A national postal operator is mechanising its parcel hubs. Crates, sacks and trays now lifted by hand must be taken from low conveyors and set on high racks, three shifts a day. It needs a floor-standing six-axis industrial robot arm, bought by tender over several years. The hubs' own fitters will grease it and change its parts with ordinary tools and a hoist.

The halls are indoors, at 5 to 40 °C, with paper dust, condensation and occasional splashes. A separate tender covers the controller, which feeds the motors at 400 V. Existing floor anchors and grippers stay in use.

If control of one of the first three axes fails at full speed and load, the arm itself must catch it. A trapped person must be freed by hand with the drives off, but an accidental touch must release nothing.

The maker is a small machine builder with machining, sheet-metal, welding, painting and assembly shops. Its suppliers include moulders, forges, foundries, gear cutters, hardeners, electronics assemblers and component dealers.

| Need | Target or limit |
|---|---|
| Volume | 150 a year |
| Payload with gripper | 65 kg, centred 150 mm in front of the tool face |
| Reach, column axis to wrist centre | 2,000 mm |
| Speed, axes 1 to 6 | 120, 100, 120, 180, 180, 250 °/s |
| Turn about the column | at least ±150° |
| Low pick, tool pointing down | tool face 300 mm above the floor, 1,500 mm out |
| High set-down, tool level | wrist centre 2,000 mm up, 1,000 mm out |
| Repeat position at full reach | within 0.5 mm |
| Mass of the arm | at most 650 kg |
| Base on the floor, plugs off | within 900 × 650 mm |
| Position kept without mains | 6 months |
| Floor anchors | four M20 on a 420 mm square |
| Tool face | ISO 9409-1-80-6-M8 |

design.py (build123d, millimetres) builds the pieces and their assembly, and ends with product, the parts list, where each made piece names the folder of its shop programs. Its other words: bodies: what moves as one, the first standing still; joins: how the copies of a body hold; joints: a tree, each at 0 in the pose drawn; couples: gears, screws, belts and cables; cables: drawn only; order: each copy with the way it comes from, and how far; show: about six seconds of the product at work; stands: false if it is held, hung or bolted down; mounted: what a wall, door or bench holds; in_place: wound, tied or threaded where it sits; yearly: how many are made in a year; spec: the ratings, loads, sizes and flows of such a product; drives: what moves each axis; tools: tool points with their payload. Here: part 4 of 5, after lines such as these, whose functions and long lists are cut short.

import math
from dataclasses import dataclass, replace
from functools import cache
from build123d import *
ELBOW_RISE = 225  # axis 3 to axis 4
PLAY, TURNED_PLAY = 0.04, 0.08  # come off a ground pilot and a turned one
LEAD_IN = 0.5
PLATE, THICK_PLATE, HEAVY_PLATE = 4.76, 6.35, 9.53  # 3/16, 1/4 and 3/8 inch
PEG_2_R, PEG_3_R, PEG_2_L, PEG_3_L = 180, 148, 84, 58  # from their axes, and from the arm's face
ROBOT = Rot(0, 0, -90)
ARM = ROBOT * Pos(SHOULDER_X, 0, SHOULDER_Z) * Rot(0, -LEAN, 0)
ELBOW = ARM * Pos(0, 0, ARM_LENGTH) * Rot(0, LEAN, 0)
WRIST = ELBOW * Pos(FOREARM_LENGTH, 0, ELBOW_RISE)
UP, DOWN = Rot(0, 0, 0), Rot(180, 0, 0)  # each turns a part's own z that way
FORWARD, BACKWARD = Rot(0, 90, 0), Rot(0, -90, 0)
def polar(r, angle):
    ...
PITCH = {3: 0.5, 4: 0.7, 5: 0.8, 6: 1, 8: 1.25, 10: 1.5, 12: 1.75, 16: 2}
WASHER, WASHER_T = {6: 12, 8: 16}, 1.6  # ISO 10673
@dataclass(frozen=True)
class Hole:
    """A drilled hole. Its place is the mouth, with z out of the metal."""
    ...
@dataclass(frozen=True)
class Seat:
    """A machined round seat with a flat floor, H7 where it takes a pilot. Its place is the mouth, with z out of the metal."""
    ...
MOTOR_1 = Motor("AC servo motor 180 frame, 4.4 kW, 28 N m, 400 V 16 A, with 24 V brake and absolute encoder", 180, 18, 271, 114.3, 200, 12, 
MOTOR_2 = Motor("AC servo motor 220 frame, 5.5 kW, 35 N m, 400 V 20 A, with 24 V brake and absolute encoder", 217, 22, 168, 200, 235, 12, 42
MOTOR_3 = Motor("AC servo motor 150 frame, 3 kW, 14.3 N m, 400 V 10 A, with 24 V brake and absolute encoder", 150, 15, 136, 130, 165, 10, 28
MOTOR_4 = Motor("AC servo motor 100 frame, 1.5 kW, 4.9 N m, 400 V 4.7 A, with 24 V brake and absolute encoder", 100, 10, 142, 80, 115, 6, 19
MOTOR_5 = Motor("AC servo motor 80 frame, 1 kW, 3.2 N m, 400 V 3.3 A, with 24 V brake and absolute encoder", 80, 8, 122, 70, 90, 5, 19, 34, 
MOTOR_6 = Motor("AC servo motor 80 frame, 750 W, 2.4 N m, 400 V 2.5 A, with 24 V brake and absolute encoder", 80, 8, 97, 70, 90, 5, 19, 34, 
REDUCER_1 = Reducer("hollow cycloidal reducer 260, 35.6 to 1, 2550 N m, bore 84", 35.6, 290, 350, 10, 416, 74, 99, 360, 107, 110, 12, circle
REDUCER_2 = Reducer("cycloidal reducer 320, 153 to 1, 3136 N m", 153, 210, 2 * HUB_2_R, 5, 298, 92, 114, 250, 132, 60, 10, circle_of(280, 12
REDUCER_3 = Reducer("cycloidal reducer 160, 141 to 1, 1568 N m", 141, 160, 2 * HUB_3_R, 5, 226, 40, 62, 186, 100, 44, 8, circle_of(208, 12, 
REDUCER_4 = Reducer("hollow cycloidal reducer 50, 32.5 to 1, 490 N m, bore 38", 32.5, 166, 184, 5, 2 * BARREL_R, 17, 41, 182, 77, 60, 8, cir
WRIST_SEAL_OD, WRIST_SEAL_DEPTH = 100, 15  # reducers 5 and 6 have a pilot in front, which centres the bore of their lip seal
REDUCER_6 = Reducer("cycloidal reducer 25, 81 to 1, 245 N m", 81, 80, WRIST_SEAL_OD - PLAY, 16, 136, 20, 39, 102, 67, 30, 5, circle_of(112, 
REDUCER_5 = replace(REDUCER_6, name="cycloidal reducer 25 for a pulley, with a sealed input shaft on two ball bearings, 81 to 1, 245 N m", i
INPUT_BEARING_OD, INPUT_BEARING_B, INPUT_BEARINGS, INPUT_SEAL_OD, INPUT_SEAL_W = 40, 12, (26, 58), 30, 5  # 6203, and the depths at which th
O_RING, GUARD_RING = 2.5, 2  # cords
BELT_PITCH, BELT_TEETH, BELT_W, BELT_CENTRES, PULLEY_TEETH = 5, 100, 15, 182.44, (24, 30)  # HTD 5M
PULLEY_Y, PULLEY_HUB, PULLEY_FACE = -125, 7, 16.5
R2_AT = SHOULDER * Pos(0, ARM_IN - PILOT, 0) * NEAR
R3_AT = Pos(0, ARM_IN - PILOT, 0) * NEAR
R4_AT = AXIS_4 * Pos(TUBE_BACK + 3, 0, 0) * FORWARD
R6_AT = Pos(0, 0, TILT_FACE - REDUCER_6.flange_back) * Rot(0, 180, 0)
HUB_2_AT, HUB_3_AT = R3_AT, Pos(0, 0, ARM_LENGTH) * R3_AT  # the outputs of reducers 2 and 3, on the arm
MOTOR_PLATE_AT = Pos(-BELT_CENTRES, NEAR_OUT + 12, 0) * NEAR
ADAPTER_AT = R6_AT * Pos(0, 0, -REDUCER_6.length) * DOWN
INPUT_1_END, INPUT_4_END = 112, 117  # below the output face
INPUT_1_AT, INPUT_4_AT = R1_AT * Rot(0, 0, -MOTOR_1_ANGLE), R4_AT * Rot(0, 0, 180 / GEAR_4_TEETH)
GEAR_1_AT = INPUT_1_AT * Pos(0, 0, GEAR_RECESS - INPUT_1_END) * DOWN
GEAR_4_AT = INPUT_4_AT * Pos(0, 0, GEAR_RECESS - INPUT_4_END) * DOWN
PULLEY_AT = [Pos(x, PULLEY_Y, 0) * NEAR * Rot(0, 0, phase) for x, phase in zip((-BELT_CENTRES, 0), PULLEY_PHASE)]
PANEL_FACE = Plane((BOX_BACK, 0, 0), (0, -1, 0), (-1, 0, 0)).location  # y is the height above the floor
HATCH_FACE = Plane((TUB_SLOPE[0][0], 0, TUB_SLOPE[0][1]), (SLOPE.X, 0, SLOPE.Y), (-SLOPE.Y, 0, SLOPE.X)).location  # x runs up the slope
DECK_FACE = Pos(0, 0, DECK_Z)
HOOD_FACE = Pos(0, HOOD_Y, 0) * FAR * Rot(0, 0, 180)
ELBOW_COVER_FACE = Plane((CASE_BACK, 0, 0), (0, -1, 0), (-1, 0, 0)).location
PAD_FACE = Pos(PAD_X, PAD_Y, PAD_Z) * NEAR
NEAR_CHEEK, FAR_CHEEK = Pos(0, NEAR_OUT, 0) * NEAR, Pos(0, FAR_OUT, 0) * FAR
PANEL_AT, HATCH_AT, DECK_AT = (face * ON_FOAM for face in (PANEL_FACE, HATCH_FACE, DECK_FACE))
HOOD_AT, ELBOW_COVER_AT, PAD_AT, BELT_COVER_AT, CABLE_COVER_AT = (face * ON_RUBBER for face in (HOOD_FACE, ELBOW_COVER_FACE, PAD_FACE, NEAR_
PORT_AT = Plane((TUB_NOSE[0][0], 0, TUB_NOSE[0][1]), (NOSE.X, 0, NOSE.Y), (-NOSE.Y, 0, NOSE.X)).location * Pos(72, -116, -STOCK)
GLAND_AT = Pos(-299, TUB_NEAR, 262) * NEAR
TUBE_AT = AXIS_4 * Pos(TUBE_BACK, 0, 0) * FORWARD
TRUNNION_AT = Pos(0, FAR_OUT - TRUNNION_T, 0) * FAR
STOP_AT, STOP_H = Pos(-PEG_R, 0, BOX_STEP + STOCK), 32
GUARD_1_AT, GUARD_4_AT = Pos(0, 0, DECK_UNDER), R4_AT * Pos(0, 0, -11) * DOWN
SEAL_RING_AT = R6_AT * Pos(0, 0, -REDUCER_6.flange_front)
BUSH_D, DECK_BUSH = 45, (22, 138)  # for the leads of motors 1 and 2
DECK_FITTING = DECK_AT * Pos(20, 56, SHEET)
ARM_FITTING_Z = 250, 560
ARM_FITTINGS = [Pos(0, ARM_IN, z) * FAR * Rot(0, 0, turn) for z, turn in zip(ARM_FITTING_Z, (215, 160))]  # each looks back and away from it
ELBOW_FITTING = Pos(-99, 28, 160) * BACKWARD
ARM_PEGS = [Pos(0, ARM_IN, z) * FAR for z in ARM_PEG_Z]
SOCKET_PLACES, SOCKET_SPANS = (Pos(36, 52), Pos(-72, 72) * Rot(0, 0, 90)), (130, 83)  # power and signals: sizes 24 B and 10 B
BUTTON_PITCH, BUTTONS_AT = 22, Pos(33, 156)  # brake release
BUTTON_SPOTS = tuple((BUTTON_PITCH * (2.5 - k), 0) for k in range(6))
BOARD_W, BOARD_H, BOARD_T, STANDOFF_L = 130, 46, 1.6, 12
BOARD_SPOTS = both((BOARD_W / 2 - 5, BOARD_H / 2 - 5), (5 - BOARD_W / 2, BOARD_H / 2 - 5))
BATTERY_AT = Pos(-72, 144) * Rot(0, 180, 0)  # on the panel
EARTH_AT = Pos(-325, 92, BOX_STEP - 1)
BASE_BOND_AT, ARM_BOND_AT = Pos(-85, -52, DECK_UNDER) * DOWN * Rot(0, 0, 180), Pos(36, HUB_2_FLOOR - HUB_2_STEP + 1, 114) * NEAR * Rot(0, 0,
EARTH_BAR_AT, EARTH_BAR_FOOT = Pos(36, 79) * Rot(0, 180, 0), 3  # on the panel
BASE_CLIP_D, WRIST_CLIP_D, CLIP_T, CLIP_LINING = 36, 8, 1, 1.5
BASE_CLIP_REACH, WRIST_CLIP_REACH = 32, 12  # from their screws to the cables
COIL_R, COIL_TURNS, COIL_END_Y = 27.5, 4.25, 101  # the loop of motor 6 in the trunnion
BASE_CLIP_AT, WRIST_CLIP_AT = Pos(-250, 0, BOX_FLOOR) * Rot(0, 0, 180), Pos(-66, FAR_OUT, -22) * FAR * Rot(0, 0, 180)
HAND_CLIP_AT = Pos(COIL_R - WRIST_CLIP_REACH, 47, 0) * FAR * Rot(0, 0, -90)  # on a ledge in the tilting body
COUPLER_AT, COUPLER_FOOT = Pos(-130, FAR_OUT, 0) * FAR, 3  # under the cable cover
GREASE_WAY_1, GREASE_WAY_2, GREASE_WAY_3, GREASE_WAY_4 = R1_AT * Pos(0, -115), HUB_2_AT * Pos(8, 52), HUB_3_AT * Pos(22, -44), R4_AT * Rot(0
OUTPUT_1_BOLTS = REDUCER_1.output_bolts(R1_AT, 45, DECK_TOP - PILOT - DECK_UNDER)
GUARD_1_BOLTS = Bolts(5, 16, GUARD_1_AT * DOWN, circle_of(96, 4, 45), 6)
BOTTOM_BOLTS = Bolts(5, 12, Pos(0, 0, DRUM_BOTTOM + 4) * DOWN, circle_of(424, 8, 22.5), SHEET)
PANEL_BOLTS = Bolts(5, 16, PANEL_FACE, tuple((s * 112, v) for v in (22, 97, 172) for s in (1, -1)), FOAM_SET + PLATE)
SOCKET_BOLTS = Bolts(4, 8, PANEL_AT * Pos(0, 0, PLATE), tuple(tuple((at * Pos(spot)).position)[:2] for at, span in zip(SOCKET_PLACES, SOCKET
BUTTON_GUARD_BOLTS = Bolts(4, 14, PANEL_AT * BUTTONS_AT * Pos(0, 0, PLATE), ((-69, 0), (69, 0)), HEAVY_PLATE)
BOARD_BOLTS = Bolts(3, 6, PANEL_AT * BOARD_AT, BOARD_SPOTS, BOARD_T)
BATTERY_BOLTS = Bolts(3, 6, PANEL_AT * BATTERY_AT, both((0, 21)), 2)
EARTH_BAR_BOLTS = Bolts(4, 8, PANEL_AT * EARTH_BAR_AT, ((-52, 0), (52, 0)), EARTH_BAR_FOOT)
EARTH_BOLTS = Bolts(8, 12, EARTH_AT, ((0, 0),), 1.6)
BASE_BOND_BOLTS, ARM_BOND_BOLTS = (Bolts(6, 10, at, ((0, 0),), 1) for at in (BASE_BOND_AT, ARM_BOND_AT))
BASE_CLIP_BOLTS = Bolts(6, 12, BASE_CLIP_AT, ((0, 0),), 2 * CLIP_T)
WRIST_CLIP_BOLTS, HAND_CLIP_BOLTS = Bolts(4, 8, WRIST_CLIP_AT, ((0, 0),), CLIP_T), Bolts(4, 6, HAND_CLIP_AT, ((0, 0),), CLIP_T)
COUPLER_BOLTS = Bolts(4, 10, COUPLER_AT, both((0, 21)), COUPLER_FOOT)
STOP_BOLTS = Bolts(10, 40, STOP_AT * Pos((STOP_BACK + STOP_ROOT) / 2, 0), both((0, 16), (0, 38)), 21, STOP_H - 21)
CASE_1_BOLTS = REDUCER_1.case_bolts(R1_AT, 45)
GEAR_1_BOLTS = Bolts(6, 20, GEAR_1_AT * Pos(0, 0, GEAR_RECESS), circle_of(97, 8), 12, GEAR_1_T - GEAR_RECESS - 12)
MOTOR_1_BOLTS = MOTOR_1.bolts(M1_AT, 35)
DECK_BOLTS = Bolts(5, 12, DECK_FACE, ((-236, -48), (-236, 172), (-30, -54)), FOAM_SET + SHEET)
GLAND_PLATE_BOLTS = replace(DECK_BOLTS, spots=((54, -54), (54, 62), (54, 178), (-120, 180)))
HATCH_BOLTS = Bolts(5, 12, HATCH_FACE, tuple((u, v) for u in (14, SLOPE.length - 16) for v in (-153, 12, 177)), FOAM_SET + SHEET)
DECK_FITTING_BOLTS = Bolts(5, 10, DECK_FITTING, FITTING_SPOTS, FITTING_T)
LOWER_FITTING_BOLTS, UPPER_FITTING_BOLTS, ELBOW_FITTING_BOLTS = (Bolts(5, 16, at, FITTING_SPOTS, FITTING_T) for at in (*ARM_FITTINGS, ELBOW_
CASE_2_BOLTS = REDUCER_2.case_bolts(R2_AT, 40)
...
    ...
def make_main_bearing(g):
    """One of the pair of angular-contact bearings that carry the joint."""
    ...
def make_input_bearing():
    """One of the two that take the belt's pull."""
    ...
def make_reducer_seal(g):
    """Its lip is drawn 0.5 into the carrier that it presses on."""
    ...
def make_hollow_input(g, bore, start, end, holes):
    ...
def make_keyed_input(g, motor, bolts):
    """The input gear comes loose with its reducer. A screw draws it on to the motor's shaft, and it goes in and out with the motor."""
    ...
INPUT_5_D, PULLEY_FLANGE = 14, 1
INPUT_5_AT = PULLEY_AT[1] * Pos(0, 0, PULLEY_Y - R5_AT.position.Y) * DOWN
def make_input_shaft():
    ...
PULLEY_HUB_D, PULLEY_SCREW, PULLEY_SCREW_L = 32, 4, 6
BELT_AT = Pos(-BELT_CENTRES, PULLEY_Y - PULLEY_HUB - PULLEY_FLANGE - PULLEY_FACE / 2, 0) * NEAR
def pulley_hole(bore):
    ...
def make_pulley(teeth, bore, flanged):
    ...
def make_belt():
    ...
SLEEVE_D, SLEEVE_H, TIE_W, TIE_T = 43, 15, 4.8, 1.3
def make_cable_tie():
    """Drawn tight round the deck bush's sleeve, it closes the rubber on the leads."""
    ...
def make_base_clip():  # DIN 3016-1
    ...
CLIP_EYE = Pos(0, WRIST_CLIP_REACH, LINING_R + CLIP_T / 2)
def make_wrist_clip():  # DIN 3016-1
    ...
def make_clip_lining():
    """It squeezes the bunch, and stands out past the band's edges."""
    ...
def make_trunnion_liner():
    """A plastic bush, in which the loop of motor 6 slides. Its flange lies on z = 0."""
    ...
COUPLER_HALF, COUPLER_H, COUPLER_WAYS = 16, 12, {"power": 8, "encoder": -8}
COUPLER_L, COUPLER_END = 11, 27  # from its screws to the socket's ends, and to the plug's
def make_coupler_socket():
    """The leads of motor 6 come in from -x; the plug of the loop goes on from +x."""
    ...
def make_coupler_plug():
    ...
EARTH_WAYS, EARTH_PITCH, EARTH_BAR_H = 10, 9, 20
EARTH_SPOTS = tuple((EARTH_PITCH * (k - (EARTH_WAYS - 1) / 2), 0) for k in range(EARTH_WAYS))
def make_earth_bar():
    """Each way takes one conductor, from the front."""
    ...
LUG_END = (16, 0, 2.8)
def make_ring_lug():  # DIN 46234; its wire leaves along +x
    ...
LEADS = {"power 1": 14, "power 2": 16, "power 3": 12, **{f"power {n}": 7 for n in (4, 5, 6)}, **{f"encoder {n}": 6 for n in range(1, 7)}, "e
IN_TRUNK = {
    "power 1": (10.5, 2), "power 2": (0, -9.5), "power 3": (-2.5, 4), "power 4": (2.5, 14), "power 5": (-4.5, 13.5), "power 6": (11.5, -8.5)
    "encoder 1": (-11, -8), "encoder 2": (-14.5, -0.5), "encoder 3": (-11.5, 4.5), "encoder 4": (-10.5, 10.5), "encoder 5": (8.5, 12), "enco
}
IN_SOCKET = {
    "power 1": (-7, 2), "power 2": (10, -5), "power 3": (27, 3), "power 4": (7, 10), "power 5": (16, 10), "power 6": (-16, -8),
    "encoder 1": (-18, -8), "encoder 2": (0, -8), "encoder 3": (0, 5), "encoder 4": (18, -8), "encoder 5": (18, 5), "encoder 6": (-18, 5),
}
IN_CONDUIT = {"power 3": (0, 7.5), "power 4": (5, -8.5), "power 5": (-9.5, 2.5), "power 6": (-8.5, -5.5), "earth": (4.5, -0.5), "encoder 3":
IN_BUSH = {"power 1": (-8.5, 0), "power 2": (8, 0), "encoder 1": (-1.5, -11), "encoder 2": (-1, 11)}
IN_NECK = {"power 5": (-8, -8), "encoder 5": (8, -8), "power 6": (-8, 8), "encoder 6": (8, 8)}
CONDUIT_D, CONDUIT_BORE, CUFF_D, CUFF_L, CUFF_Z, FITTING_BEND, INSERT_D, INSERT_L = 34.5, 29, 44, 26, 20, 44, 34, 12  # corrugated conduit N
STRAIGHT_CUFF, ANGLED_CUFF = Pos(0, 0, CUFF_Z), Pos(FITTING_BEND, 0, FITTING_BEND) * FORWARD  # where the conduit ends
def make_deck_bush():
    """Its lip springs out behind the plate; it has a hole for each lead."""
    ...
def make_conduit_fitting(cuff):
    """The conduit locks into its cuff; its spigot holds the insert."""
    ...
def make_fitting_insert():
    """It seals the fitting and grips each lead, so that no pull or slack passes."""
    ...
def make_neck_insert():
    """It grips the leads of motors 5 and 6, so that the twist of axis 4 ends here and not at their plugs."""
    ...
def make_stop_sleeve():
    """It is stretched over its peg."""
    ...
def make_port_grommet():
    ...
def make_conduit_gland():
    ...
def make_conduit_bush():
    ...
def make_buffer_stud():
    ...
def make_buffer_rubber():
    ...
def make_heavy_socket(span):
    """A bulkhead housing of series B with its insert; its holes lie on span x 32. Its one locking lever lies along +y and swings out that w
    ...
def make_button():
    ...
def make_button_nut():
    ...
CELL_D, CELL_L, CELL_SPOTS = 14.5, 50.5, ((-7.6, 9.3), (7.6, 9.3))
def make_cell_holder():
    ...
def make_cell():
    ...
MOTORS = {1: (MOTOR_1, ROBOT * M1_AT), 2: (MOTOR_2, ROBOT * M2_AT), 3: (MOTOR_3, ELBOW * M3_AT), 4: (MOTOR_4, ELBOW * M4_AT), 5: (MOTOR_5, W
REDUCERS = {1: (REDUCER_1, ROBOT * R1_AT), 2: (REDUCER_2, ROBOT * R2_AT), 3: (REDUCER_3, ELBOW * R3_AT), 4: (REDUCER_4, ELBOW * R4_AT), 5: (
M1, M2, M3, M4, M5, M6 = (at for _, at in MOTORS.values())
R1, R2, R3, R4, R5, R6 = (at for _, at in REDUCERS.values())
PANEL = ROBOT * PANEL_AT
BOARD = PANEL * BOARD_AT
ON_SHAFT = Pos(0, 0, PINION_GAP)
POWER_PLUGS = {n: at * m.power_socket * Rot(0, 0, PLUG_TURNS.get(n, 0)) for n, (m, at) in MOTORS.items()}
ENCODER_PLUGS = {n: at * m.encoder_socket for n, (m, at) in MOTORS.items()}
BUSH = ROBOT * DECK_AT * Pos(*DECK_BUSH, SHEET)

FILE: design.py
FITTINGS = [ROBOT * DECK_FITTING, *[ARM * at for at in ARM_FITTINGS], ELBOW * ELBOW_FITTING]
GREASE_PORTS = {
    "base": (ROBOT, [BASE_OUTLET, BASE_ACCESS]), "turret": (ROBOT, [*TURRET_PLUGS, TURRET_VENT, TURRET_INLET]), "lower arm": (ARM, ARM_GREASE),
    "elbow": (ELBOW, [ELBOW_INLET_3, ELBOW_INLET_4]), "forearm": (ELBOW * TUBE_AT, [TUBE_OUTLET]),
}
GREASE_PLUGS = [(on, link * hole.at * Pos(0, 0, -hole.sink - 0.5)) for on, (link, holes) in GREASE_PORTS.items() for hole in holes]
GREASE_WAYS = {1: ROBOT * GREASE_WAY_1, 2: ARM * GREASE_WAY_2, 3: ARM * GREASE_WAY_3, 4: ELBOW * GREASE_WAY_4}
STOP_PEGS = [ARM * at for at in ARM_PEGS]
GUARD_RINGS = {1: ROBOT * GUARD_1_AT * Pos(0, 0, GUARD_1_GROOVE), 4: ELBOW * GUARD_4_AT * Pos(0, 0, GUARD_4_GROOVE)}
WRIST_CLIPS = [WRIST * WRIST_CLIP_AT, WRIST * HAND_CLIP_AT]
LUGS = [ROBOT * BASE_BOND_AT, ARM * ARM_BOND_AT]
SEALS = [ROBOT * TURRET_SEAL_SEAT.at * Pos(0, 0, -TURRET_SEAL_SEAT.depth), WRIST * WRIST_SEAL_SEAT.at * Pos(0, 0, -WRIST_SEAL_DEPTH), WRIST * SEAL_RING_AT * Pos(0, 0, WRIST_SEAL_DEPTH) * DOWN, WRIST * TILT_BEARING_SEAT.at * Pos(0, 0, -LEAD_IN) * DOWN]
BEARING_AT = WRIST * TILT_BEARING_SEAT.at * Pos(0, 0, -TILT_BEARING_SEAT.depth)
BUTTONS = [PANEL * BUTTONS_AT * Pos(u, v, PLATE) for u, v in BUTTON_SPOTS]
SOCKETS = [PANEL * at * Pos(0, 0, PLATE) for at in SOCKET_PLACES]
BUFFERS = [ROBOT * STOP_AT * at for at in BUFFER_AT]
PINION_SCREWS = [at * ON_SHAFT * p.hole.at * Pos(0, 0, (p.bore - SHAFT_PLAY - p.hub_d) / 2 + SET_SCREW_L) for at, p in ((M1, PINION_1), (M4, PINION_4))]
PULLEY_BORES = MOTOR_5.shaft, INPUT_5_D
PULLEY_SCREWS = [WRIST * at * pulley_hole(bore).at * Pos(0, 0, (bore - SHAFT_PLAY - PULLEY_HUB_D) / 2 + PULLEY_SCREW_L) for at, bore in zip(PULLEY_AT, PULLEY_BORES)]
PULLEY_SHOULDER = MOTOR_PLATE_AT.position.Y - PULLEY_Y

# Each ring of screws: its link's body and where it stands
SCREWS = {
    "Output 1 screw": ("base", OUTPUT_1_BOLTS.on(ROBOT)),
    "Guard 1 screw": ("base", GUARD_1_BOLTS.on(ROBOT)),
    "Bottom cover screw": ("base", BOTTOM_BOLTS.on(ROBOT)),
    "Panel screw": ("base", PANEL_BOLTS.on(ROBOT)),
    "Socket screw": ("base", SOCKET_BOLTS.on(ROBOT)),
    "Button guard screw": ("base", BUTTON_GUARD_BOLTS.on(ROBOT)),
    "Board screw": ("base", BOARD_BOLTS.on(ROBOT)),
    "Cell holder screw": ("base", BATTERY_BOLTS.on(ROBOT)),
    "Earth bar screw": ("base", EARTH_BAR_BOLTS.on(ROBOT)),
    "Earth screw": ("base", EARTH_BOLTS.on(ROBOT)),
    "Base bond screw": ("base", BASE_BOND_BOLTS.on(ROBOT)),
    "Base clip screw": ("base", BASE_CLIP_BOLTS.on(ROBOT)),
    "Stop block screw": ("base", STOP_BOLTS.on(ROBOT)),
    "Case 1 screw": ("turret", CASE_1_BOLTS.on(ROBOT)),
    "Gear 1 screw": ("input 1", GEAR_1_BOLTS.on(ROBOT)),
    "Motor 1 screw": ("turret", MOTOR_1_BOLTS.on(ROBOT)),
    "Top cover screw": ("turret", DECK_BOLTS.on(ROBOT)),
    "Gland plate screw": ("turret", GLAND_PLATE_BOLTS.on(ROBOT)),
    "Deck fitting screw": ("turret", DECK_FITTING_BOLTS.on(ROBOT)),
    "Hatch screw": ("turret", HATCH_BOLTS.on(ROBOT)),
    "Case 2 screw": ("turret", CASE_2_BOLTS.on(ROBOT)),
    "Motor 2 screw": ("turret", MOTOR_2_BOLTS.on(ROBOT)),
    "Input 2 screw": ("rotor 2", INPUT_2_BOLTS.on(ROBOT)),
    "Output 2 screw": ("lower arm", OUTPUT_2_BOLTS.on(ARM)),
    "Output 3 screw": ("lower arm", OUTPUT_3_BOLTS.on(ARM)),
    "Arm bond screw": ("lower arm", ARM_BOND_BOLTS.on(ARM)),
    "Lower fitting screw": ("lower arm", LOWER_FITTING_BOLTS.on(ARM)),
    "Upper fitting screw": ("lower arm", UPPER_FITTING_BOLTS.on(ARM)),
    "Elbow fitting screw": ("elbow", ELBOW_FITTING_BOLTS.on(ELBOW)),
    "Case 3 screw": ("elbow", CASE_3_BOLTS.on(ELBOW)),
    "Motor 3 screw": ("elbow", MOTOR_3_BOLTS.on(ELBOW)),
    "Input 3 screw": ("rotor 3", INPUT_3_BOLTS.on(ELBOW)),
    "Hood screw": ("elbow", HOOD_BOLTS.on(ELBOW)),
    "Case 4 screw": ("elbow", CASE_4_BOLTS.on(ELBOW)),
    "Gear 4 screw": ("input 4", GEAR_4_BOLTS.on(ELBOW)),
    "Motor 4 screw": ("elbow", MOTOR_4_BOLTS.on(ELBOW)),
    "Elbow cover screw": ("elbow", ELBOW_COVER_BOLTS.on(ELBOW)),
    "Conduit plate screw": ("elbow", PAD_BOLTS.on(ELBOW)),
    "Guard 4 screw": ("forearm", GUARD_4_BOLTS.on(ELBOW)),
    "Output 4 screw": ("forearm", OUTPUT_4_BOLTS.on(ELBOW)),
    "Neck screw": ("forearm", NECK_BOLTS.on(WRIST)),
    "Case 5 screw": ("forearm", CASE_5_BOLTS.on(WRIST)),
    "Motor 5 screw": ("forearm", MOTOR_5_BOLTS.on(WRIST)),
    "Motor plate screw": ("forearm", MOTOR_PLATE_BOLTS.on(WRIST)),
    "Trunnion screw": ("forearm", TRUNNION_BOLTS.on(WRIST)),
    "Wrist clip screw": ("forearm", WRIST_CLIP_BOLTS.on(WRIST)),
    "Coupler screw": ("forearm", COUPLER_BOLTS.on(WRIST)),
    "Belt cover screw": ("forearm", BELT_COVER_BOLTS.on(WRIST)),
    "Cable cover screw": ("forearm", CABLE_COVER_BOLTS.on(WRIST)),
    "Output 5 screw": ("hand", OUTPUT_5_BOLTS.on(WRIST)),
    "Hand clip screw": ("hand", HAND_CLIP_BOLTS.on(WRIST)),
    "Case 6 screw": ("hand", CASE_6_BOLTS.on(WRIST)),
    "Adapter screw": ("hand", ADAPTER_BOLTS.on(WRIST)),
    "Motor 6 screw": ("hand", MOTOR_6_BOLTS.on(WRIST)),
    "Input 6 screw": ("rotor 6", INPUT_6_BOLTS.on(WRIST)),
    "Output 6 screw": ("flange", OUTPUT_6_BOLTS.on(WRIST)),
}

# Each set of dowels: its body, the piece that it is pressed into, and where it stands
DOWELS = {
    "Stop block dowel": ("base", "Base", STOP_DOWELS.on(ROBOT)),
    "Output 1 dowel": ("base", "Reducer 1 carrier", OUTPUT_1_DOWELS.on(ROBOT)),
    "Case 2 dowel": ("turret", "Turret", CASE_2_DOWELS.on(ROBOT)),
    "Output 2 dowel": ("lower arm", "Reducer 2 carrier", OUTPUT_2_DOWELS.on(ARM)),
    "Output 3 dowel": ("lower arm", "Reducer 3 carrier", OUTPUT_3_DOWELS.on(ARM)),
    "Case 3 dowel": ("elbow", "Elbow housing", CASE_3_DOWELS.on(ELBOW)),
    "Output 4 dowel": ("forearm", "Reducer 4 carrier", OUTPUT_4_DOWELS.on(ELBOW)),
    "Neck dowel": ("forearm", "Wrist housing", NECK_DOWELS.on(WRIST)),
    "Case 5 dowel": ("forearm", "Wrist housing", CASE_5_DOWELS.on(WRIST)),
    "Output 5 dowel": ("hand", "Tilting body", OUTPUT_5_DOWELS.on(WRIST)),
    "Case 6 dowel": ("hand", "Tilting body", CASE_6_DOWELS.on(WRIST)),
    "Seal ring dowel": ("hand", "Seal ring", SEAL_RING_DOWELS.on(WRIST)),
    "Output 6 dowel": ("flange", "Tool flange", OUTPUT_6_DOWELS.on(WRIST)),
}

def screws(name):
    bolts = SCREWS[name][1]
    return [at * (make_washer_screw if bolts.washer else make_cap_screw)(bolts.m, bolts.length) for at in bolts.places()]


def dowels(name):
    pins = DOWELS[name][2]
    return [at * make_dowel(pins.d, pins.length, pins.head) for at in pins.places()]


def tapped_for(name, part):
    """The holes for a ring of screws in the part that stands at this place."""
    return SCREWS[name][1].within(part).threads()


CARRIERS = {**{n: at for n, (_, at) in REDUCERS.items()}, 2: ARM * HUB_2_AT, 3: ARM * HUB_3_AT}
CARRIER_HOLES = {n: tapped_for(f"Output {n} screw", at) for n, at in CARRIERS.items()}
CARRIER_HOLES[4] += tapped_for("Guard 4 screw", R4)
REAR_HOLES = tapped_for("Adapter screw", R6)
INPUTS = {1: ROBOT * INPUT_1_AT, 4: ELBOW * INPUT_4_AT}
INPUT_HOLES = {n: tapped_for(f"Gear {n} screw", at) for n, at in INPUTS.items()}
SHAFT_HOLES = {n: tapped_for(f"Input {n} screw", MOTORS[n][1]) for n in (2, 3, 6)}
CASE_PIN_HOLES = {n: DOWELS[f"Case {n} dowel"][2].within(REDUCERS[n][1]).sliding() for n in (2, 3, 5, 6)}
CASE_PIN_HOLES[6] += SEAL_RING_DOWELS.within(R6_AT).sliding()
GUARD_RECESS = Seat(UP, 66, (R4_AT.inverse() * GUARD_4_AT).position.length)


def carrier(n, *more, **front):
    """With its threads, its dowels' holes and its grease way, which leans inward on axis 4."""
    g, at = REDUCERS[n][0], CARRIERS[n]
    mouths = [at.inverse() * GREASE_WAYS[n]] if n in GREASE_WAYS else []
    ways = [Hole(mouth * Rot(0, 20, 0) * Pos(0, 0, 2), 8, g.length + 12) if n == 4 else Hole(mouth, GREASE_D, g.length) for mouth in mouths]
    _, host, pins = DOWELS[f"Output {n} dowel"]
    pin_holes = pins.within(at).tight() if host == f"Reducer {n} carrier" else pins.within(at).sliding()
    return at * make_reducer_carrier(g, [*more, *CARRIER_HOLES[n], *pin_holes, *ways], grooves=mouths, **front)


def main_bearings(n):
    g, at = REDUCERS[n]
    return [at * Pos(0, 0, -depth) * make_main_bearing(g) for depth in g.races]


def case_seal(n):
    g, at = REDUCERS[n]
    return at * Pos(0, 0, -g.case_front) * DOWN * make_reducer_seal(g)


def case_o_ring(n):
    g, at = REDUCERS[n]
    return at * Pos(0, 0, -g.flange_back) * DOWN * IN_GROOVE * make_o_ring(g.pilot_d)


# ================================================================ the harness's way
X, Y, Z = Vector(1, 0, 0), Vector(0, 1, 0), Vector(0, 0, 1)


def stop(body, link, point, way):
    """A point of a cable's way and its direction there, both given in a link's frame."""
    return body, (link * Pos(point)).position, ((link * Pos(Vector(way).normalized())).position - link.position)


def backward(stops):
    return [(body, point, -way) for body, point, way in stops[::-1]]


def into_cuff(body, fitting, cuff):
    """From the insert to the end of the conduit."""
    return [stop(body, fitting, (0, 0, -INSERT_L), Z), stop(body, fitting, (0, 0, 0), Z), stop(body, fitting * cuff, (0, 0, 0), Z)]


def conduit(first, loop, last):
    """From one fitting's cuff, each given as (body, fitting, cuff), round the loop to the other's."""
    ends = [[stop(body, fitting * cuff, (0, 0, z), Z) for z in (0, CUFF_L)] for body, fitting, cuff in (first, last)]
    return [*ends[0], *loop, *backward(ends[1])]


def carried(way_points):
    """The frames along a bundle, carried round its bends without twist."""
    frames, beside, before = [], X, None
    for body, point, way in way_points:
        if before is not None:
            turn = before + way
            beside -= turn * (2 * beside.dot(way) / turn.dot(turn))
        frames.append((body, Plane(point, beside, before := way).location))
    return frames


# Service loops in the box give every lead 135 of slack or more, so that the panel is drawn out and laid down with all its leads on
POWER_LOOP = [stop("base", ROBOT, (-423, 26, 72), (-0.1, 1, 0.3)), stop("base", ROBOT, (-365, 87, 76), (1, 0, -0.3)), stop("base", ROBOT, (-316, 30, 52), (-0.1, -1, -0.1))]
SIGNAL_LOOP = [
    stop("base", ROBOT, (-407, 78, 47), (1, -0.1, -0.2)), stop("base", ROBOT, (-350, 18, 88), (-0.6, -1, 0.7)),
    stop("base", ROBOT, (-395, -52, 69), (0.1, -1, -0.5)), stop("base", ROBOT, (-368, -84, 44), (1, -0.3, -0.4)),
]
TRUNK = [
    *[stop("base", ROBOT * BASE_CLIP_AT, (x, BASE_CLIP_REACH, BASE_CLIP_D / 2 + 2.5 * CLIP_T), -X) for x in (8, -8)],
    stop("base", ROBOT, (-56, 0, 40), X), stop("base", ROBOT, (10, 0, 106), Z), stop("turret", ROBOT, (0, 0, 275), Z),
]
# A corrugated conduit, fixed at both ends, takes the leads round each of axes 2 and 3. At 900 and 820 long, they bend to about R 85 at the tightest over the whole range
CUFFS = list(zip(("turret", "lower arm", "lower arm", "elbow"), FITTINGS, (STRAIGHT_CUFF, ANGLED_CUFF, ANGLED_CUFF, STRAIGHT_CUFF)))
LOOP_2 = [
    stop("turret", ROBOT, (-22, 146, 663), (-0.5, 0.7, 0.55)), stop("turret", ROBOT, (-154, 227, 743), (-0.9, 0, 0.4)),
    stop("lower arm", ROBOT, (-269, 124, 803), (-0.15, -1, 0.15)), stop("lower arm", ROBOT, (-187, -22, 797), (0.9, -0.45, -0.15)),
]
LOOP_3 = [
    stop("lower arm", ELBOW, (21, -10, -303), (-0.95, 0.35, -0.05)), stop("lower arm", ELBOW, (-122, 44, -252), (-0.75, 0.25, 0.6)),
    stop("elbow", ELBOW, (-233, 74, -107), (-0.4, 0.05, 0.9)), stop("elbow", ELBOW, (-250, 64, 53), (0.15, -0.35, 0.9)),
]
CONDUITS = [conduit(CUFFS[0], LOOP_2, CUFFS[1]), conduit(CUFFS[2], LOOP_3, CUFFS[3])]
TO_ARM = [*into_cuff(*CUFFS[0]), *CONDUITS[0][1:-1], *backward(into_cuff(*CUFFS[1]))]
IN_ARM = [stop("lower arm", ARM, (0, -152, z), Z) for z in (ARM_FITTING_Z[0] + 52, ARM_FITTING_Z[1] - 52)]
TO_ELBOW = [*IN_ARM, *into_cuff(*CUFFS[2]), *CONDUITS[1][1:-1], *backward(into_cuff(*CUFFS[3]))]
TO_WRIST = [stop("elbow", ELBOW, (30, 12, 180), (1, -0.1, 0.4)), stop("elbow", ELBOW, (135, 0, ELBOW_RISE), X), stop("forearm", ELBOW, (330, 0, ELBOW_RISE), X)]
BUNDLE = [at for _, at in carried(TO_ARM + TO_ELBOW)]
INSERTS = [Location(middle, min(BUNDLE, key=lambda at: (at.position - middle).length).orientation) for middle in [(at * Pos(0, 0, -INSERT_L / 2)).position for at in FITTINGS]]


if __name__ == "__main__":
    assembly = Compound(children=[
        ROBOT * make_base(),  # Base-1
        ROBOT * BOTTOM_BOLTS.at * make_bottom_cover(),  # Bottom cover-1
        PANEL * make_connector_panel(),  # Connector panel-1
        ROBOT * PANEL_FACE * make_panel_gasket(),  # Panel gasket-1
        ROBOT * BUTTON_GUARD_BOLTS.at * make_button_guard(),  # Button guard-1
        BOARD * make_board(),  # Brake release board-1
        *[BOARD * Pos(u, v, -STANDOFF_L) * make_standoff() for u, v in BOARD_SPOTS],  # Standoff
        SOCKETS[0] * make_heavy_socket(SOCKET_SPANS[0]),  # Power socket-1
        SOCKETS[1] * make_heavy_socket(SOCKET_SPANS[1]),  # Signal socket-1
        *[at * make_button() for at in BUTTONS],  # Brake button
        *[at * Pos(0, 0, -PLATE) * make_button_nut() for at in BUTTONS],  # Button nut
        PANEL * BATTERY_AT * make_cell_holder(),  # Cell holder-1
        *[PANEL * BATTERY_AT * Pos(-CELL_L / 2, y, z) * FORWARD * make_cell() for y, z in CELL_SPOTS],  # Backup cell
        PANEL * EARTH_BAR_AT * make_earth_bar(),  # Earth bar-1
        ROBOT * EARTH_AT * make_earth_washer(),  # Earth washer-1
        ROBOT * STOP_AT * make_stop_block(),  # Stop block-1
        *[at * make_buffer_stud() for at in BUFFERS],  # Buffer stud
        *[at * make_buffer_rubber() for at in BUFFERS],  # Buffer rubber
        ROBOT * GUARD_1_AT * make_guard_tube_1(),  # Guard tube 1-1
        GUARD_RINGS[1] * make_guard_o_ring(GUARD_1_D),  # Guard 1 O-ring-1
        # axis 1
        ROBOT * make_turret(),  # Turret-1
        ROBOT * DECK_AT * make_top_cover(),  # Top cover-1
        ROBOT * DECK_FACE * make_top_cover_gasket(),  # Top cover gasket-1
        ROBOT * DECK_AT * make_gland_plate(),  # Gland plate-1
        ROBOT * DECK_FACE * make_gland_plate_gasket(),  # Gland plate gasket-1
        ROBOT * HATCH_AT * make_hatch_cover(),  # Hatch cover-1
        ROBOT * HATCH_FACE * make_hatch_gasket(),  # Hatch gasket-1
        ROBOT * TURRET_PEG_SEAT.at * make_stop_peg(),  # Stop peg-1
        ROBOT * PORT_AT * make_port_grommet(),  # Port grommet-1
        ROBOT * GLAND_AT * make_conduit_gland(),  # Conduit gland-1
        R1 * make_reducer_case(REDUCER_1),  # Reducer 1 case-1
        carrier(1, front_bore=GUARD_1_D, front_l=19),  # Reducer 1 carrier-1
        INPUTS[1] * make_hollow_input(REDUCER_1, INPUT_1_BORE, 20, INPUT_1_END, INPUT_HOLES[1]),  # Reducer 1 input-1
        *main_bearings(1),  # Reducer 1 bearing
        case_seal(1),  # Reducer 1 seal-1
        case_o_ring(1),  # Reducer 1 O-ring-1
        ROBOT * GEAR_1_AT * make_centre_gear_1(),  # Centre gear 1-1
        M1 * make_motor_stator(MOTOR_1),  # Motor 1 stator-1
        M1 * make_motor_rotor(MOTOR_1),  # Motor 1 rotor-1
        M1 * make_motor_brake(MOTOR_1),  # Motor 1 brake-1
        M1 * make_motor_encoder(MOTOR_1),  # Motor 1 encoder-1
        M1 * IN_GROOVE * make_o_ring(MOTOR_1.pilot),  # Motor 1 O-ring-1
        M1 * ON_SHAFT * make_pinion_1(),  # Pinion 1-1
        PINION_SCREWS[0] * make_set_screw(PINION_1.set_screw, SET_SCREW_L),  # Pinion 1 set screw-1
        # axis 2
        ARM * make_lower_arm(),  # Lower arm-1
        STOP_PEGS[0] * make_shoulder_stop_peg(),  # Shoulder stop peg-1
        STOP_PEGS[1] * make_elbow_stop_peg(),  # Elbow stop peg-1
        *[at * Pos(0, 0, length - ARM_PEG_HEAD) * make_stop_sleeve() for at, length in zip(STOP_PEGS, (PEG_2_L, PEG_3_L))],  # Stop sleeve
        R2 * make_reducer_case(REDUCER_2, CASE_PIN_HOLES[2]),  # Reducer 2 case-1
        carrier(2),  # Reducer 2 carrier-1
        R2 * make_keyed_input(REDUCER_2, MOTOR_2, INPUT_2_BOLTS.within(R2_AT)),  # Reducer 2 input-1
        *main_bearings(2),  # Reducer 2 bearing
        case_seal(2),  # Reducer 2 seal-1
        case_o_ring(2),  # Reducer 2 O-ring-1
        M2 * make_motor_stator(MOTOR_2),  # Motor 2 stator-1
        M2 * make_motor_rotor(MOTOR_2, end_hole=SHAFT_HOLES[2]),  # Motor 2 rotor-1
        M2 * make_motor_brake(MOTOR_2),  # Motor 2 brake-1
        M2 * make_motor_encoder(MOTOR_2),  # Motor 2 encoder-1
        M2 * IN_GROOVE * make_o_ring(MOTOR_2.pilot),  # Motor 2 O-ring-1
        # axis 3
        ELBOW * make_elbow_housing(),  # Elbow housing-1
        ELBOW * HOOD_AT * make_motor_hood(),  # Motor hood-1
        ELBOW * HOOD_FACE * make_hood_gasket(),  # Hood gasket-1
        ELBOW * ELBOW_COVER_AT * make_elbow_cover(),  # Elbow cover-1
        ELBOW * ELBOW_COVER_FACE * make_elbow_cover_gasket(),  # Elbow cover gasket-1
        ELBOW * PAD_AT * make_conduit_plate(),  # Conduit plate-1
        ELBOW * PAD_FACE * make_conduit_plate_gasket(),  # Conduit plate gasket-1
        ELBOW * PAD_AT * Pos(0, 0, PLATE) * make_conduit_bush(),  # Conduit bush-1
        R3 * make_reducer_case(REDUCER_3, CASE_PIN_HOLES[3]),  # Reducer 3 case-1
        carrier(3),  # Reducer 3 carrier-1
        R3 * make_keyed_input(REDUCER_3, MOTOR_3, INPUT_3_BOLTS.within(R3_AT)),  # Reducer 3 input-1
        *main_bearings(3),  # Reducer 3 bearing
        case_seal(3),  # Reducer 3 seal-1
        case_o_ring(3),  # Reducer 3 O-ring-1
        M3 * make_motor_stator(MOTOR_3),  # Motor 3 stator-1
        M3 * make_motor_rotor(MOTOR_3, end_hole=SHAFT_HOLES[3]),  # Motor 3 rotor-1
        M3 * make_motor_brake(MOTOR_3),  # Motor 3 brake-1
        M3 * make_motor_encoder(MOTOR_3),  # Motor 3 encoder-1
        M3 * IN_GROOVE * make_o_ring(MOTOR_3.pilot),  # Motor 3 O-ring-1
        # axis 4
        ELBOW * TUBE_AT * make_forearm_tube(),  # Forearm tube-1
        ELBOW * GUARD_4_AT * make_guard_tube_4(),  # Guard tube 4-1
        GUARD_RINGS[4] * make_guard_o_ring(GUARD_4_D),  # Guard 4 O-ring-1
        ELBOW * ELBOW_SEAL_SEAT.at * Pos(0, 0, -ELBOW_SEAL_SEAT.depth) * make_shaft_seal(GUARD_4_D - PLAY, ELBOW_SEAL_SEAT.d, ELBOW_SEAL_SEAT.depth),  # Shaft seal 35-1
        R4 * make_reducer_case(REDUCER_4),  # Reducer 4 case-1
        carrier(4, GUARD_RECESS, front_bore=GUARD_4_D, front_l=27),  # Reducer 4 carrier-1
        INPUTS[4] * make_hollow_input(REDUCER_4, INPUT_4_BORE, 28, INPUT_4_END, INPUT_HOLES[4]),  # Reducer 4 input-1
        *main_bearings(4),  # Reducer 4 bearing
        case_seal(4),  # Reducer 4 seal-1
        case_o_ring(4),  # Reducer 4 O-ring-1
        ELBOW * GEAR_4_AT * make_centre_gear_4(),  # Centre gear 4-1
        M4 * make_motor_stator(MOTOR_4),  # Motor 4 stator-1
        M4 * make_motor_rotor(MOTOR_4),  # Motor 4 rotor-1
        M4 * make_motor_brake(MOTOR_4),  # Motor 4 brake-1
        M4 * make_motor_encoder(MOTOR_4),  # Motor 4 encoder-1
        M4 * IN_GROOVE * make_o_ring(MOTOR_4.pilot),  # Motor 4 O-ring-1
        M4 * ON_SHAFT * make_pinion_4(),  # Pinion 4-1
        PINION_SCREWS[1] * make_set_screw(PINION_4.set_screw, SET_SCREW_L),  # Pinion 4 set screw-1
        # axis 5
        WRIST * make_wrist_housing(),  # Wrist housing-1
        WRIST * BELT_COVER_AT * make_belt_cover(),  # Belt cover-1
        WRIST * CABLE_COVER_AT * make_cable_cover(),  # Cable cover-1
        *[WRIST * at * make_wrist_cover_gasket() for at in (NEAR_CHEEK, FAR_CHEEK)],  # Wrist cover gasket
        WRIST * TRUNNION_AT * make_trunnion(),  # Trunnion-1
        WRIST * FAR_CHEEK * make_trunnion_liner(),  # Trunnion liner-1
        WRIST * MOTOR_PLATE_AT * make_motor_plate(),  # Motor plate-1
        BEARING_AT * make_bearing_outer_ring(),  # Trunnion bearing outer ring-1
        BEARING_AT * make_bearing_inner_ring(),  # Trunnion bearing inner ring-1
        BEARING_AT * make_bearing_balls(),  # Trunnion bearing balls-1
        *[BEARING_AT * at * make_bearing_seal() for at in BEARING_SEALS],  # Trunnion bearing seal
        R5 * make_reducer_case(REDUCER_5, CASE_PIN_HOLES[5]),  # Reducer 5 case-1
        carrier(5, front_l=12),  # Reducer 5 carrier-1
        WRIST * INPUT_5_AT * make_input_shaft(),  # Reducer 5 input-1
        *[R5 * Pos(0, 0, -depth) * make_input_bearing() for depth in INPUT_BEARINGS],  # Reducer 5 input bearing
        R5 * Pos(0, 0, -REDUCER_5.length) * make_shaft_seal(REDUCER_5.input_d, INPUT_SEAL_OD, INPUT_SEAL_W),  # Reducer 5 input seal-1
        *main_bearings(5),  # Reducer 5 bearing
        M5 * make_motor_stator(MOTOR_5),  # Motor 5 stator-1
        WRIST * PULLEY_AT[0] * Pos(0, 0, -PULLEY_SHOULDER) * make_motor_rotor(MOTOR_5, PULLEY_SHOULDER),  # Motor 5 rotor-1
        M5 * make_motor_brake(MOTOR_5),  # Motor 5 brake-1
        M5 * make_motor_encoder(MOTOR_5),  # Motor 5 encoder-1
        WRIST * PULLEY_AT[0] * make_pulley(PULLEY_TEETH[0], PULLEY_BORES[0], flanged=True),  # Motor pulley-1
        WRIST * PULLEY_AT[1] * make_pulley(PULLEY_TEETH[1], PULLEY_BORES[1], flanged=False),  # Reducer pulley-1
        *[at * make_set_screw(PULLEY_SCREW, PULLEY_SCREW_L) for at in PULLEY_SCREWS],  # Pulley set screw
        WRIST * BELT_AT * make_belt(),  # Belt-1
        # axis 6
        WRIST * make_tilting_body(),  # Tilting body-1
        WRIST * ADAPTER_AT * make_motor_adapter(),  # Motor adapter-1
        WRIST * SEAL_RING_AT * make_seal_ring(),  # Seal ring-1
        R6 * make_tool_flange(),  # Tool flange-1
        R6 * make_reducer_case(REDUCER_6, REAR_HOLES + CASE_PIN_HOLES[6]),  # Reducer 6 case-1
        carrier(6),  # Reducer 6 carrier-1
        R6 * make_keyed_input(REDUCER_6, MOTOR_6, INPUT_6_BOLTS.within(R6_AT)),  # Reducer 6 input-1
        *main_bearings(6),  # Reducer 6 bearing
        M6 * make_motor_stator(MOTOR_6),  # Motor 6 stator-1
        M6 * make_motor_rotor(MOTOR_6, end_hole=SHAFT_HOLES[6]),  # Motor 6 rotor-1
        M6 * make_motor_brake(MOTOR_6),  # Motor 6 brake-1
        M6 * make_motor_encoder(MOTOR_6),  # Motor 6 encoder-1
        # seals, plugs and bushes
        *[at * make_shaft_seal(GUARD_1_D - PLAY, TURRET_SEAL_SEAT.d, TURRET_SEAL_SEAT.depth) for at in SEALS],  # Shaft seal 80
        *[at * make_grease_plug() for _, at in GREASE_PLUGS],  # Grease plug
        *[at * IN_GROOVE * make_o_ring(GREASE_D) for at in GREASE_WAYS.values()],  # Grease way O-ring
        BUSH * make_deck_bush(),  # Deck bush-1
        BUSH * Pos(0, 0, SLEEVE_H - 6) * make_cable_tie(),  # Cable tie-1
        *[at * make_conduit_fitting(STRAIGHT_CUFF) for at in FITTINGS[::3]],  # Straight fitting
        *[at * make_conduit_fitting(ANGLED_CUFF) for at in FITTINGS[1:3]],  # Angled fitting
        *[at * make_fitting_insert() for at in INSERTS],  # Fitting insert
        ROBOT * BASE_CLIP_AT * make_base_clip(),  # Base clip-1
        WRIST * WRIST_INSERT_SEAT.at * make_neck_insert(),  # Neck insert-1
        WRIST * COUPLER_AT * make_coupler_socket(),  # Coupler socket-1
        WRIST * COUPLER_AT * make_coupler_plug(),  # Coupler plug-1
        *[at * make_wrist_clip() for at in WRIST_CLIPS],  # Wrist clip
        *[at * CLIP_EYE * FORWARD * make_clip_lining() for at in WRIST_CLIPS],  # Clip lining
        *[at * make_ring_lug() for at in LUGS],  # Earth lug
        *[POWER_PLUGS[n] * make_power_plug() for n in (1, 2, 3)],  # Power plug
        *[POWER_PLUGS[n] * make_small_plug() for n in (4, 5, 6)],  # Wrist power plug
        *[at * make_small_plug() for at in ENCODER_PLUGS.values()],  # Encoder plug
        # dowels
        *dowels("Stop block dowel"),  # Stop block dowel
        *dowels("Output 1 dowel"),  # Output 1 dowel
        *dowels("Case 2 dowel"),  # Case 2 dowel
        *dowels("Output 2 dowel"),  # Output 2 dowel
        *dowels("Output 3 dowel"),  # Output 3 dowel
        *dowels("Case 3 dowel"),  # Case 3 dowel
        *dowels("Output 4 dowel"),  # Output 4 dowel
        *dowels("Neck dowel"),  # Neck dowel
        *dowels("Case 5 dowel"),  # Case 5 dowel
        *dowels("Output 5 dowel"),  # Output 5 dowel
        *dowels("Case 6 dowel"),  # Case 6 dowel
        *dowels("Seal ring dowel"),  # Seal ring dowel
        *dowels("Output 6 dowel"),  # Output 6 dowel
        # screws
        *screws("Output 1 screw"),  # Output 1 screw
        *screws("Guard 1 screw"),  # Guard 1 screw
        *screws("Bottom cover screw"),  # Bottom cover screw
        *screws("Panel screw"),  # Panel screw
        *screws("Socket screw"),  # Socket screw
        *screws("Button guard screw"),  # Button guard screw
        *screws("Board screw"),  # Board screw
        *screws("Cell holder screw"),  # Cell holder screw
        *screws("Earth bar screw"),  # Earth bar screw
        *screws("Earth screw"),  # Earth screw
        *screws("Base bond screw"),  # Base bond screw
        *screws("Base clip screw"),  # Base clip screw
        *screws("Stop block screw"),  # Stop block screw
        *screws("Case 1 screw"),  # Case 1 screw
        *screws("Gear 1 screw"),  # Gear 1 screw
        *screws("Motor 1 screw"),  # Motor 1 screw
        *screws("Top cover screw"),  # Top cover screw
        *screws("Gland plate screw"),  # Gland plate screw
        *screws("Deck fitting screw"),  # Deck fitting screw
        *screws("Hatch screw"),  # Hatch screw
        *screws("Case 2 screw"),  # Case 2 screw
        *screws("Motor 2 screw"),  # Motor 2 screw
        *screws("Input 2 screw"),  # Input 2 screw
        *screws("Output 2 screw"),  # Output 2 screw
        *screws("Output 3 screw"),  # Output 3 screw
        *screws("Arm bond screw"),  # Arm bond screw
        *screws("Lower fitting screw"),  # Lower fitting screw
        *screws("Upper fitting screw"),  # Upper fitting screw
        *screws("Elbow fitting screw"),  # Elbow fitting screw
        *screws("Case 3 screw"),  # Case 3 screw
        *screws("Motor 3 screw"),  # Motor 3 screw
        *screws("Input 3 screw"),  # Input 3 screw
        *screws("Hood screw"),  # Hood screw
        *screws("Case 4 screw"),  # Case 4 screw
        *screws("Gear 4 screw"),  # Gear 4 screw
        *screws("Motor 4 screw"),  # Motor 4 screw
        *screws("Elbow cover screw"),  # Elbow cover screw
        *screws("Conduit plate screw"),  # Conduit plate screw
        *screws("Guard 4 screw"),  # Guard 4 screw
        *screws("Output 4 screw"),  # Output 4 screw
        *screws("Neck screw"),  # Neck screw
        *screws("Case 5 screw"),  # Case 5 screw
        *screws("Motor 5 screw"),  # Motor 5 screw
        *screws("Motor plate screw"),  # Motor plate screw
        *screws("Trunnion screw"),  # Trunnion screw
        *screws("Wrist clip screw"),  # Wrist clip screw
        *screws("Coupler screw"),  # Coupler screw
        *screws("Belt cover screw"),  # Belt cover screw
        *screws("Cable cover screw"),  # Cable cover screw
        *screws("Output 5 screw"),  # Output 5 screw
        *screws("Hand clip screw"),  # Hand clip screw
        *screws("Case 6 screw"),  # Case 6 screw
        *screws("Adapter screw"),  # Adapter screw
        *screws("Motor 6 screw"),  # Motor 6 screw
        *screws("Input 6 screw"),  # Input 6 screw
        *screws("Output 6 screw"),  # Output 6 screw
    ])

# ================================================================ the harness
# Each lead comes with its motor's plug on (those of motor 6 with the coupler's socket), is drawn in toward the base, and gets its contacts there.
# They are robot cables, rated for 360 degrees of twist a metre.
BOARD_PLUGS = {"supply": (-48, -13), "brakes": (-10, -13), "buttons": (-10, 13), "cell 1": (34, 11), "cell 2": (47, 11), "backup": (47, -15)}

# The loop of motor 6 is a spare part of its own, from the coupler to the motor's plugs: loose high-flex cores with a slippery fluoropolymer skin, without a sheath.
# Three phases and earth of 0.75 mm2 and the brake pair; screened pairs for data, supply, backup and thermistor. Each has its diameter, and its places in the bunch and in its plugs
CORES = [
    ("power", 2.4, (0, 0), (0, 0)),
    *[("power", 1.8, polar(2.9, 38 * k - 57), polar(2.2, 60 * k - 90)) for k in range(4)],
    *[("encoder", 2.4, polar(2.8, 52 * k + 102), polar(1.8, 90 * k + 45)) for k in range(4)],
]


def coil():
    """The bunch lies in one row of loose turns in the trunnion's liner, from the clip on the cheek to the clip in the hand.

    Axis 5 winds it 0.6 of a turn tighter at most: the innermost pair then bends at 9 diameters, the cores at 12, and the turns stay 1.5 apart.
    """
    y, count = (HAND_CLIP_AT * CLIP_EYE).position.Y, round(8 * COIL_TURNS)
    rise = (COIL_END_Y - y) / count
    turns = [stop("forearm" if k > count / 2 else "hand", WRIST * Rot(0, 45 * k, 0), (COIL_R, y + k * rise, 0), (0, -rise * (0 < k < count), COIL_R * math.pi / 4)) for k in range(count, -1, -1)]
    return [*[stop("forearm", WRIST_CLIPS[0] * CLIP_EYE, (x, 0, 0), -X) for x in (5, -5)], *turns]


def through_neck(name):
    return [stop("forearm", WRIST * WRIST_INSERT_SEAT.at, (*IN_NECK[name], z), -Z) for z in (0, -WRIST_INSERT_SEAT.depth)]


def through_bush(name):
    x, y, _ = Vector(DECK_BUSH) + Vector(IN_BUSH[name])
    return [stop("turret", ROBOT, (x, y, z), Z) for z in (455, 492)]


BRANCHES = {
    "power 1": [*through_bush("power 1"), stop("turret", ROBOT, (13.5, 138, 549), Z), stop("turret", ROBOT, (-27.5, 161, 596), (-0.87, 0.49, 0))],
    "encoder 1": [*through_bush("encoder 1"), stop("turret", ROBOT, (-14, 50, 565), (-0.6, -0.8, 0))],
    "power 2": [*through_bush("power 2"), stop("turret", ROBOT, (90, 160, 680), (0.35, 0, 1))],
    "encoder 2": [*through_bush("encoder 2"), stop("turret", ROBOT, (90, 255, 595), (1, 0.6, 0.4))],
    "power 3": [stop("elbow", ELBOW, (-44, 16, 146), (0.93, 0, -0.35)), stop("elbow", ELBOW, (-2, 58, 125), (0.15, 1, -0.15))],
    "encoder 3": [stop("elbow", ELBOW, (-22, 60, 138), Y), stop("elbow", ELBOW, (-26, 100, 136), Y), stop("elbow", ELBOW, (-52, 178, 92), (-0.3, 0.6, -0.8)), stop("elbow", ELBOW, (-72, 192, 24), -Z)],
    "power 4": [stop("elbow", ELBOW, (35, 0, 165), (1, -0.4, 0.3)), stop("elbow", ELBOW, (66, -62, 228), (-0.1, -0.4, 1)), stop("elbow", ELBOW, (32, -70, 286), (-0.9, 0.2, 0.4))],
    "encoder 4": [stop("elbow", ELBOW, (40, 30, 165), (1, -0.3, 0.3)), stop("elbow", ELBOW, (80, -62, 228), (-0.1, -0.4, 1)), stop("elbow", ELBOW, (34, -72, 306), (-0.9, 0.2, 0.4))],
    **{name: through_neck(name) for name in ("power 5", "encoder 5")},
    **{f"{kind} 6": [*through_neck(f"{kind} 6"), stop("forearm", WRIST, (-210, 50, -y), (0.75, 0.65, 0)), stop("forearm", WRIST, (-176, 86, -y), (0.7, 0.7, 0))] for kind, y in COUPLER_WAYS.items()},
    "base earth": [stop("base", ROBOT, (-170, -50, 42), (1, -0.1, 0.4))],
    "earth": [stop("lower arm", ARM, (30, -150, 232), (0.3, -0.3, -1))],
}
MOTOR_BODIES = {1: "turret", 2: "turret", 3: "elbow", 4: "elbow", 5: "forearm", 6: "hand"}


def listed(v):
    return [round(c, 3) + 0 for c in v]


def cable(d, finish, stops):
    return {"d": d, "finish": finish, "through": [[body, listed(point), listed(way)] for body, point, way in stops]}


def in_bundle(way_points, u, v):
    """One cable's points along the bundle's way."""
    return [stop(body, at, (u, v, 0), Z) for body, at in carried(way_points)]


def in_base(name, loop, trunk=TRUNK):
    """Round a service loop, through the clip and on along the trunk."""
    u, v = IN_TRUNK[name]
    return [*backward(in_bundle(backward(loop + trunk[:1]), u, -v))[:-1], *in_bundle(trunk, u, v)]


def behind_socket(name):
    """Where a lead's sheath ends."""
    return stop("base", SOCKETS[name.startswith("encoder")], (*IN_SOCKET[name], -10), -Z)


def in_coupler(kind, x, u=0, v=0):
    return stop("forearm", WRIST * COUPLER_AT, (x, COUPLER_WAYS[kind] + u, COUPLER_H / 2 + v), X)


def lead(name):
    """From its socket on the panel, along the bundle, to its motor's plug, or to the coupler."""
    kind, n = name.split()
    n, power = int(n), kind == "power"
    plug = (POWER_PLUGS if power else ENCODER_PLUGS)[n]
    end = in_coupler(kind, -COUPLER_L) if n == 6 else stop(MOTOR_BODIES[n], plug, LARGE_EXIT, -X) if power and n < 4 else stop(MOTOR_BODIES[n], plug, SMALL_EXIT, -Z)
    onward = in_bundle(TO_ARM + TO_ELBOW + TO_WRIST * (n > 4), *IN_CONDUIT[name]) if n > 2 else []
    return cable(LEADS[name], "black rubber", [behind_socket(name), *in_base(name, POWER_LOOP if power else SIGNAL_LOOP), *onward, *BRANCHES[name], end])


def core(kind, d, in_bunch, in_plug):
    """From the coupler, round the coil, to a plug of motor 6."""
    plug, last = (POWER_PLUGS[6], stop("hand", WRIST, (22, 50, 19), (-0.45, -0.45, 0.75))) if kind == "power" else (ENCODER_PLUGS[6], stop("hand", WRIST, (6, 50, 25), (-0.9, -0.35, 0.25)))
    (_, beside), = carried([last])
    stops = [in_coupler(kind, COUPLER_END, *in_plug), *in_bundle(coil(), *in_bunch), stop("hand", beside, in_plug, Z), stop("hand", plug, (*in_plug, SMALL_EXIT[2]), -Z)]
    return cable(d, "grey plastic", stops)


def on_earth_bar(k, way=Z):
    return stop("base", PANEL * EARTH_BAR_AT, (*EARTH_SPOTS[k], EARTH_BAR_H - 6), way)


def earth_lead(k, way_points, body, lug):
    """From its way on the earth bar to a lug."""
    return cable(LEADS["earth"], "yellow plastic", [on_earth_bar(k), *way_points, stop(body, lug, LUG_END, -X)])


def arch(d, finish, start, end, legs):
    """A short lead behind the panel: it rises from one terminal and comes down into the other."""
    inward, span = start[2], end[1] - start[1]
    span -= inward * span.dot(inward)
    feet = [start[1] + inward * legs, start[1] + inward * legs + span]
    crown = ("base", (feet[0] + feet[1]) / 2 + inward * min(span.length / 2, 32), span.normalized())
    return cable(d, finish, [start, ("base", feet[0], inward), crown, ("base", feet[1], -inward), end])


def earth_tail(d, start, k):
    return arch(d, "yellow plastic", start, on_earth_bar(k, -Z), 17)


def board_lead(d, plug, end, along=0):
    """From a plug on the board to a terminal on the panel."""
    x, y = BOARD_PLUGS[plug]
    return arch(d, "grey plastic", stop("base", BOARD, (x + 1.25 * along, y, BOARD_T), Z), end, 22)


# ================================================================ the product
def one(*names):
    return [f"{name}-1" for name in names]


def copies(name, count):
    return [f"{name}-{k + 1}" for k in range(count)]


def way(place, length=1):
    return listed((place * Pos(Z * length)).position - place.position)


def thread(male, d, pitch, at, length):
    return {"male": male, "d": d, "pitch": pitch, "from": listed(at.position), "to": listed((at * Pos(0, 0, -length)).position)}


def threads(holes):
    return [thread(False, h.tap, h.pitch, h.at, h.thread) for h in holes]


def made(material, finish, *names, **more):
    return {name: {"folder": name.lower().replace(" ", "_"), "material": material, "finish": finish, **more} for name in names}


def bought(name, material, finish, grams, **more):
    return {"bought": name, "material": material, "finish": finish, "grams": round(grams, 1), **more}


def motor_pieces(n):
    m = MOTORS[n][0]
    socket = [thread(True, SOCKET_THREAD, SOCKET_PITCH, m.power_socket * Pos(0, 0, 24), 16)] * m.large
    on_brake = m.socket > m.length - m.brake_l
    return {
        f"Motor {n} stator": bought(m.name, "steel and copper", DARK, 560 * m.kg, threads=socket * (not on_brake)),
        f"Motor {n} rotor": bought(m.name, "steel", "ground steel", 240 * m.kg, threads=threads(SHAFT_HOLES.get(n, ()))),
        f"Motor {n} brake": bought(m.name, "steel", DARK, 170 * m.kg, threads=socket * on_brake),
        f"Motor {n} encoder": bought(m.name, "aluminium", DARK, 30 * m.kg),
        **({f"Motor {n} O-ring": {"bought": f"ORING {o_ring_bore(m.pilot)}x{O_RING}"}} if n < 5 else {}),
    }


def reducer_pieces(n):
    g = REDUCERS[n][0]
    return {
        f"Reducer {n} case": bought(g.name, "steel", WHITE, 430 * g.kg, threads=threads(REAR_HOLES * (n == 6))),
        f"Reducer {n} carrier": bought(g.name, "steel", "ground steel", 515 * g.kg, threads=threads(CARRIER_HOLES[n])),
        f"Reducer {n} input": bought(g.name, "steel", "ground steel", 28 * g.kg, threads=threads(INPUT_HOLES.get(n, ()))),
        f"Reducer {n} bearing": bought(g.name, "bearing steel", "ground steel", 12 * g.kg),
        **({f"Reducer {n} seal": bought(g.name, "rubber FKM", "black rubber", 3 * g.kg), f"Reducer {n} O-ring": {"bought": f"ORING {o_ring_bore(g.pilot_d)}x{O_RING}"}} if g.seal else {}),
    }


def screw_piece(name, on, bolts):
    """The screws that carry a joint's load are of class 12.9, and so are blackened or coated with zinc flake, not plated."""
    loaded = name.split()[0] in ("Output", "Case", "Neck", "Gear", "Stop")
    m, length, finish = bolts.m, bolts.length, "blackened steel" if on in ("base", "flange") else "zinc flake steel" if loaded else "zinc steel"
    if bolts.washer:
        name = f"socket cap screw M{m} x {length}, class 12.9, zinc flake, with a captive hardened washer {WASHER[m]} x {WASHER_T}, ISO 10644"
        return bought(name, "alloy steel", finish, STEEL * make_washer_screw(m, length).volume, threads=[thread(True, m, PITCH[m], UP, length - WASHER_T)])
    return {"bought": f"ISO4762 M{m}x{length}" + " 12.9" * loaded, "finish": finish}


def dowel_piece(pins):
    size = f"{pins.d} m6 x {pins.length}, steel"
    name = f"hardened diamond locating pin {size}, head {pins.d - DIAMOND_PLAY:g} x {pins.head}" if pins.diamond else f"hardened dowel pin {size}, ISO 8734"
    return bought(name, "hardened steel, 60 HRC", "ground steel", STEEL * make_dowel(pins.d, pins.length, pins.head).volume)


def stator(n):
    return one(f"Motor {n} stator", f"Motor {n} brake", f"Motor {n} encoder")


def case(n):
    return one(f"Reducer {n} case", *[f"Reducer {n} seal"] * (n < 5), *["Reducer 5 input seal"] * (n == 5)) + copies(f"Reducer {n} bearing", 2)


def motor(n):
    return stator(n) + one(f"Motor {n} rotor")


def reducer(n):
    return case(n) + one(f"Reducer {n} carrier", *[f"Reducer {n} input"] * (n not in SHAFT_HOLES)) + copies("Reducer 5 input bearing", 2) * (n == 5)


def drive_parts(n):
    """What stays with the link that carries drive n."""
    plug = f"Power plug-{n}" if n < 4 else f"Wrist power plug-{n - 3}"
    return stator(n) + case(n) + [plug, f"Encoder plug-{n}"] + one(f"Motor {n} O-ring", f"Reducer {n} O-ring") * (n < 5)


def plugs(on):
    return [f"Grease plug-{k + 1}" for k, (name, _) in enumerate(GREASE_PLUGS) if name == on]


def body(name, *parts):
    """With its screws, dowels and grease plugs."""
    return [*parts, *plugs(name), *[copy for piece, (on, *_, pattern) in {**SCREWS, **DOWELS}.items() if on == name for copy in copies(piece, len(pattern.spots))]]


def hinge(name, on, moves, at, *limits):
    return {"name": name, "type": "hinge", "on": on, "moves": moves, "at": listed(at.position), "axis": way(at), **({"range": list(limits)} if limits else {})}


def geared(n, follows, ratio):
    return {"follows": follows, "drive": f"axis {n}", "ratio": ratio, "between": one(f"Reducer {n} input", f"Reducer {n} carrier"), "unit": True}


def drive(n, rated, peak, speed):
    return {"joint": f"axis {n}", "by": one(f"Motor {n} stator", f"Motor {n} rotor"), "rated": rated, "peak": peak, "speed": speed, "brake": True}


def put(parts, place=None, travel=0):
    """They come along the place's z."""
    parts = [part if part[0] == "@" or part.split("-")[-1].isdigit() else f"{part}-1" for part in ([parts] if isinstance(parts, str) else parts)]
    return {"put": parts, **({"from": way(place), "travel": travel} if place else {})}


def fasten(name):
    bolts = SCREWS[name][1]
    return put(copies(name, len(bolts.spots)), bolts.at, bolts.length + bolts.sink + 10)


def pin(name):
    pins = DOWELS[name][2]
    return put(copies(name, len(pins.spots)), pins.at, pins.pressed + 10)
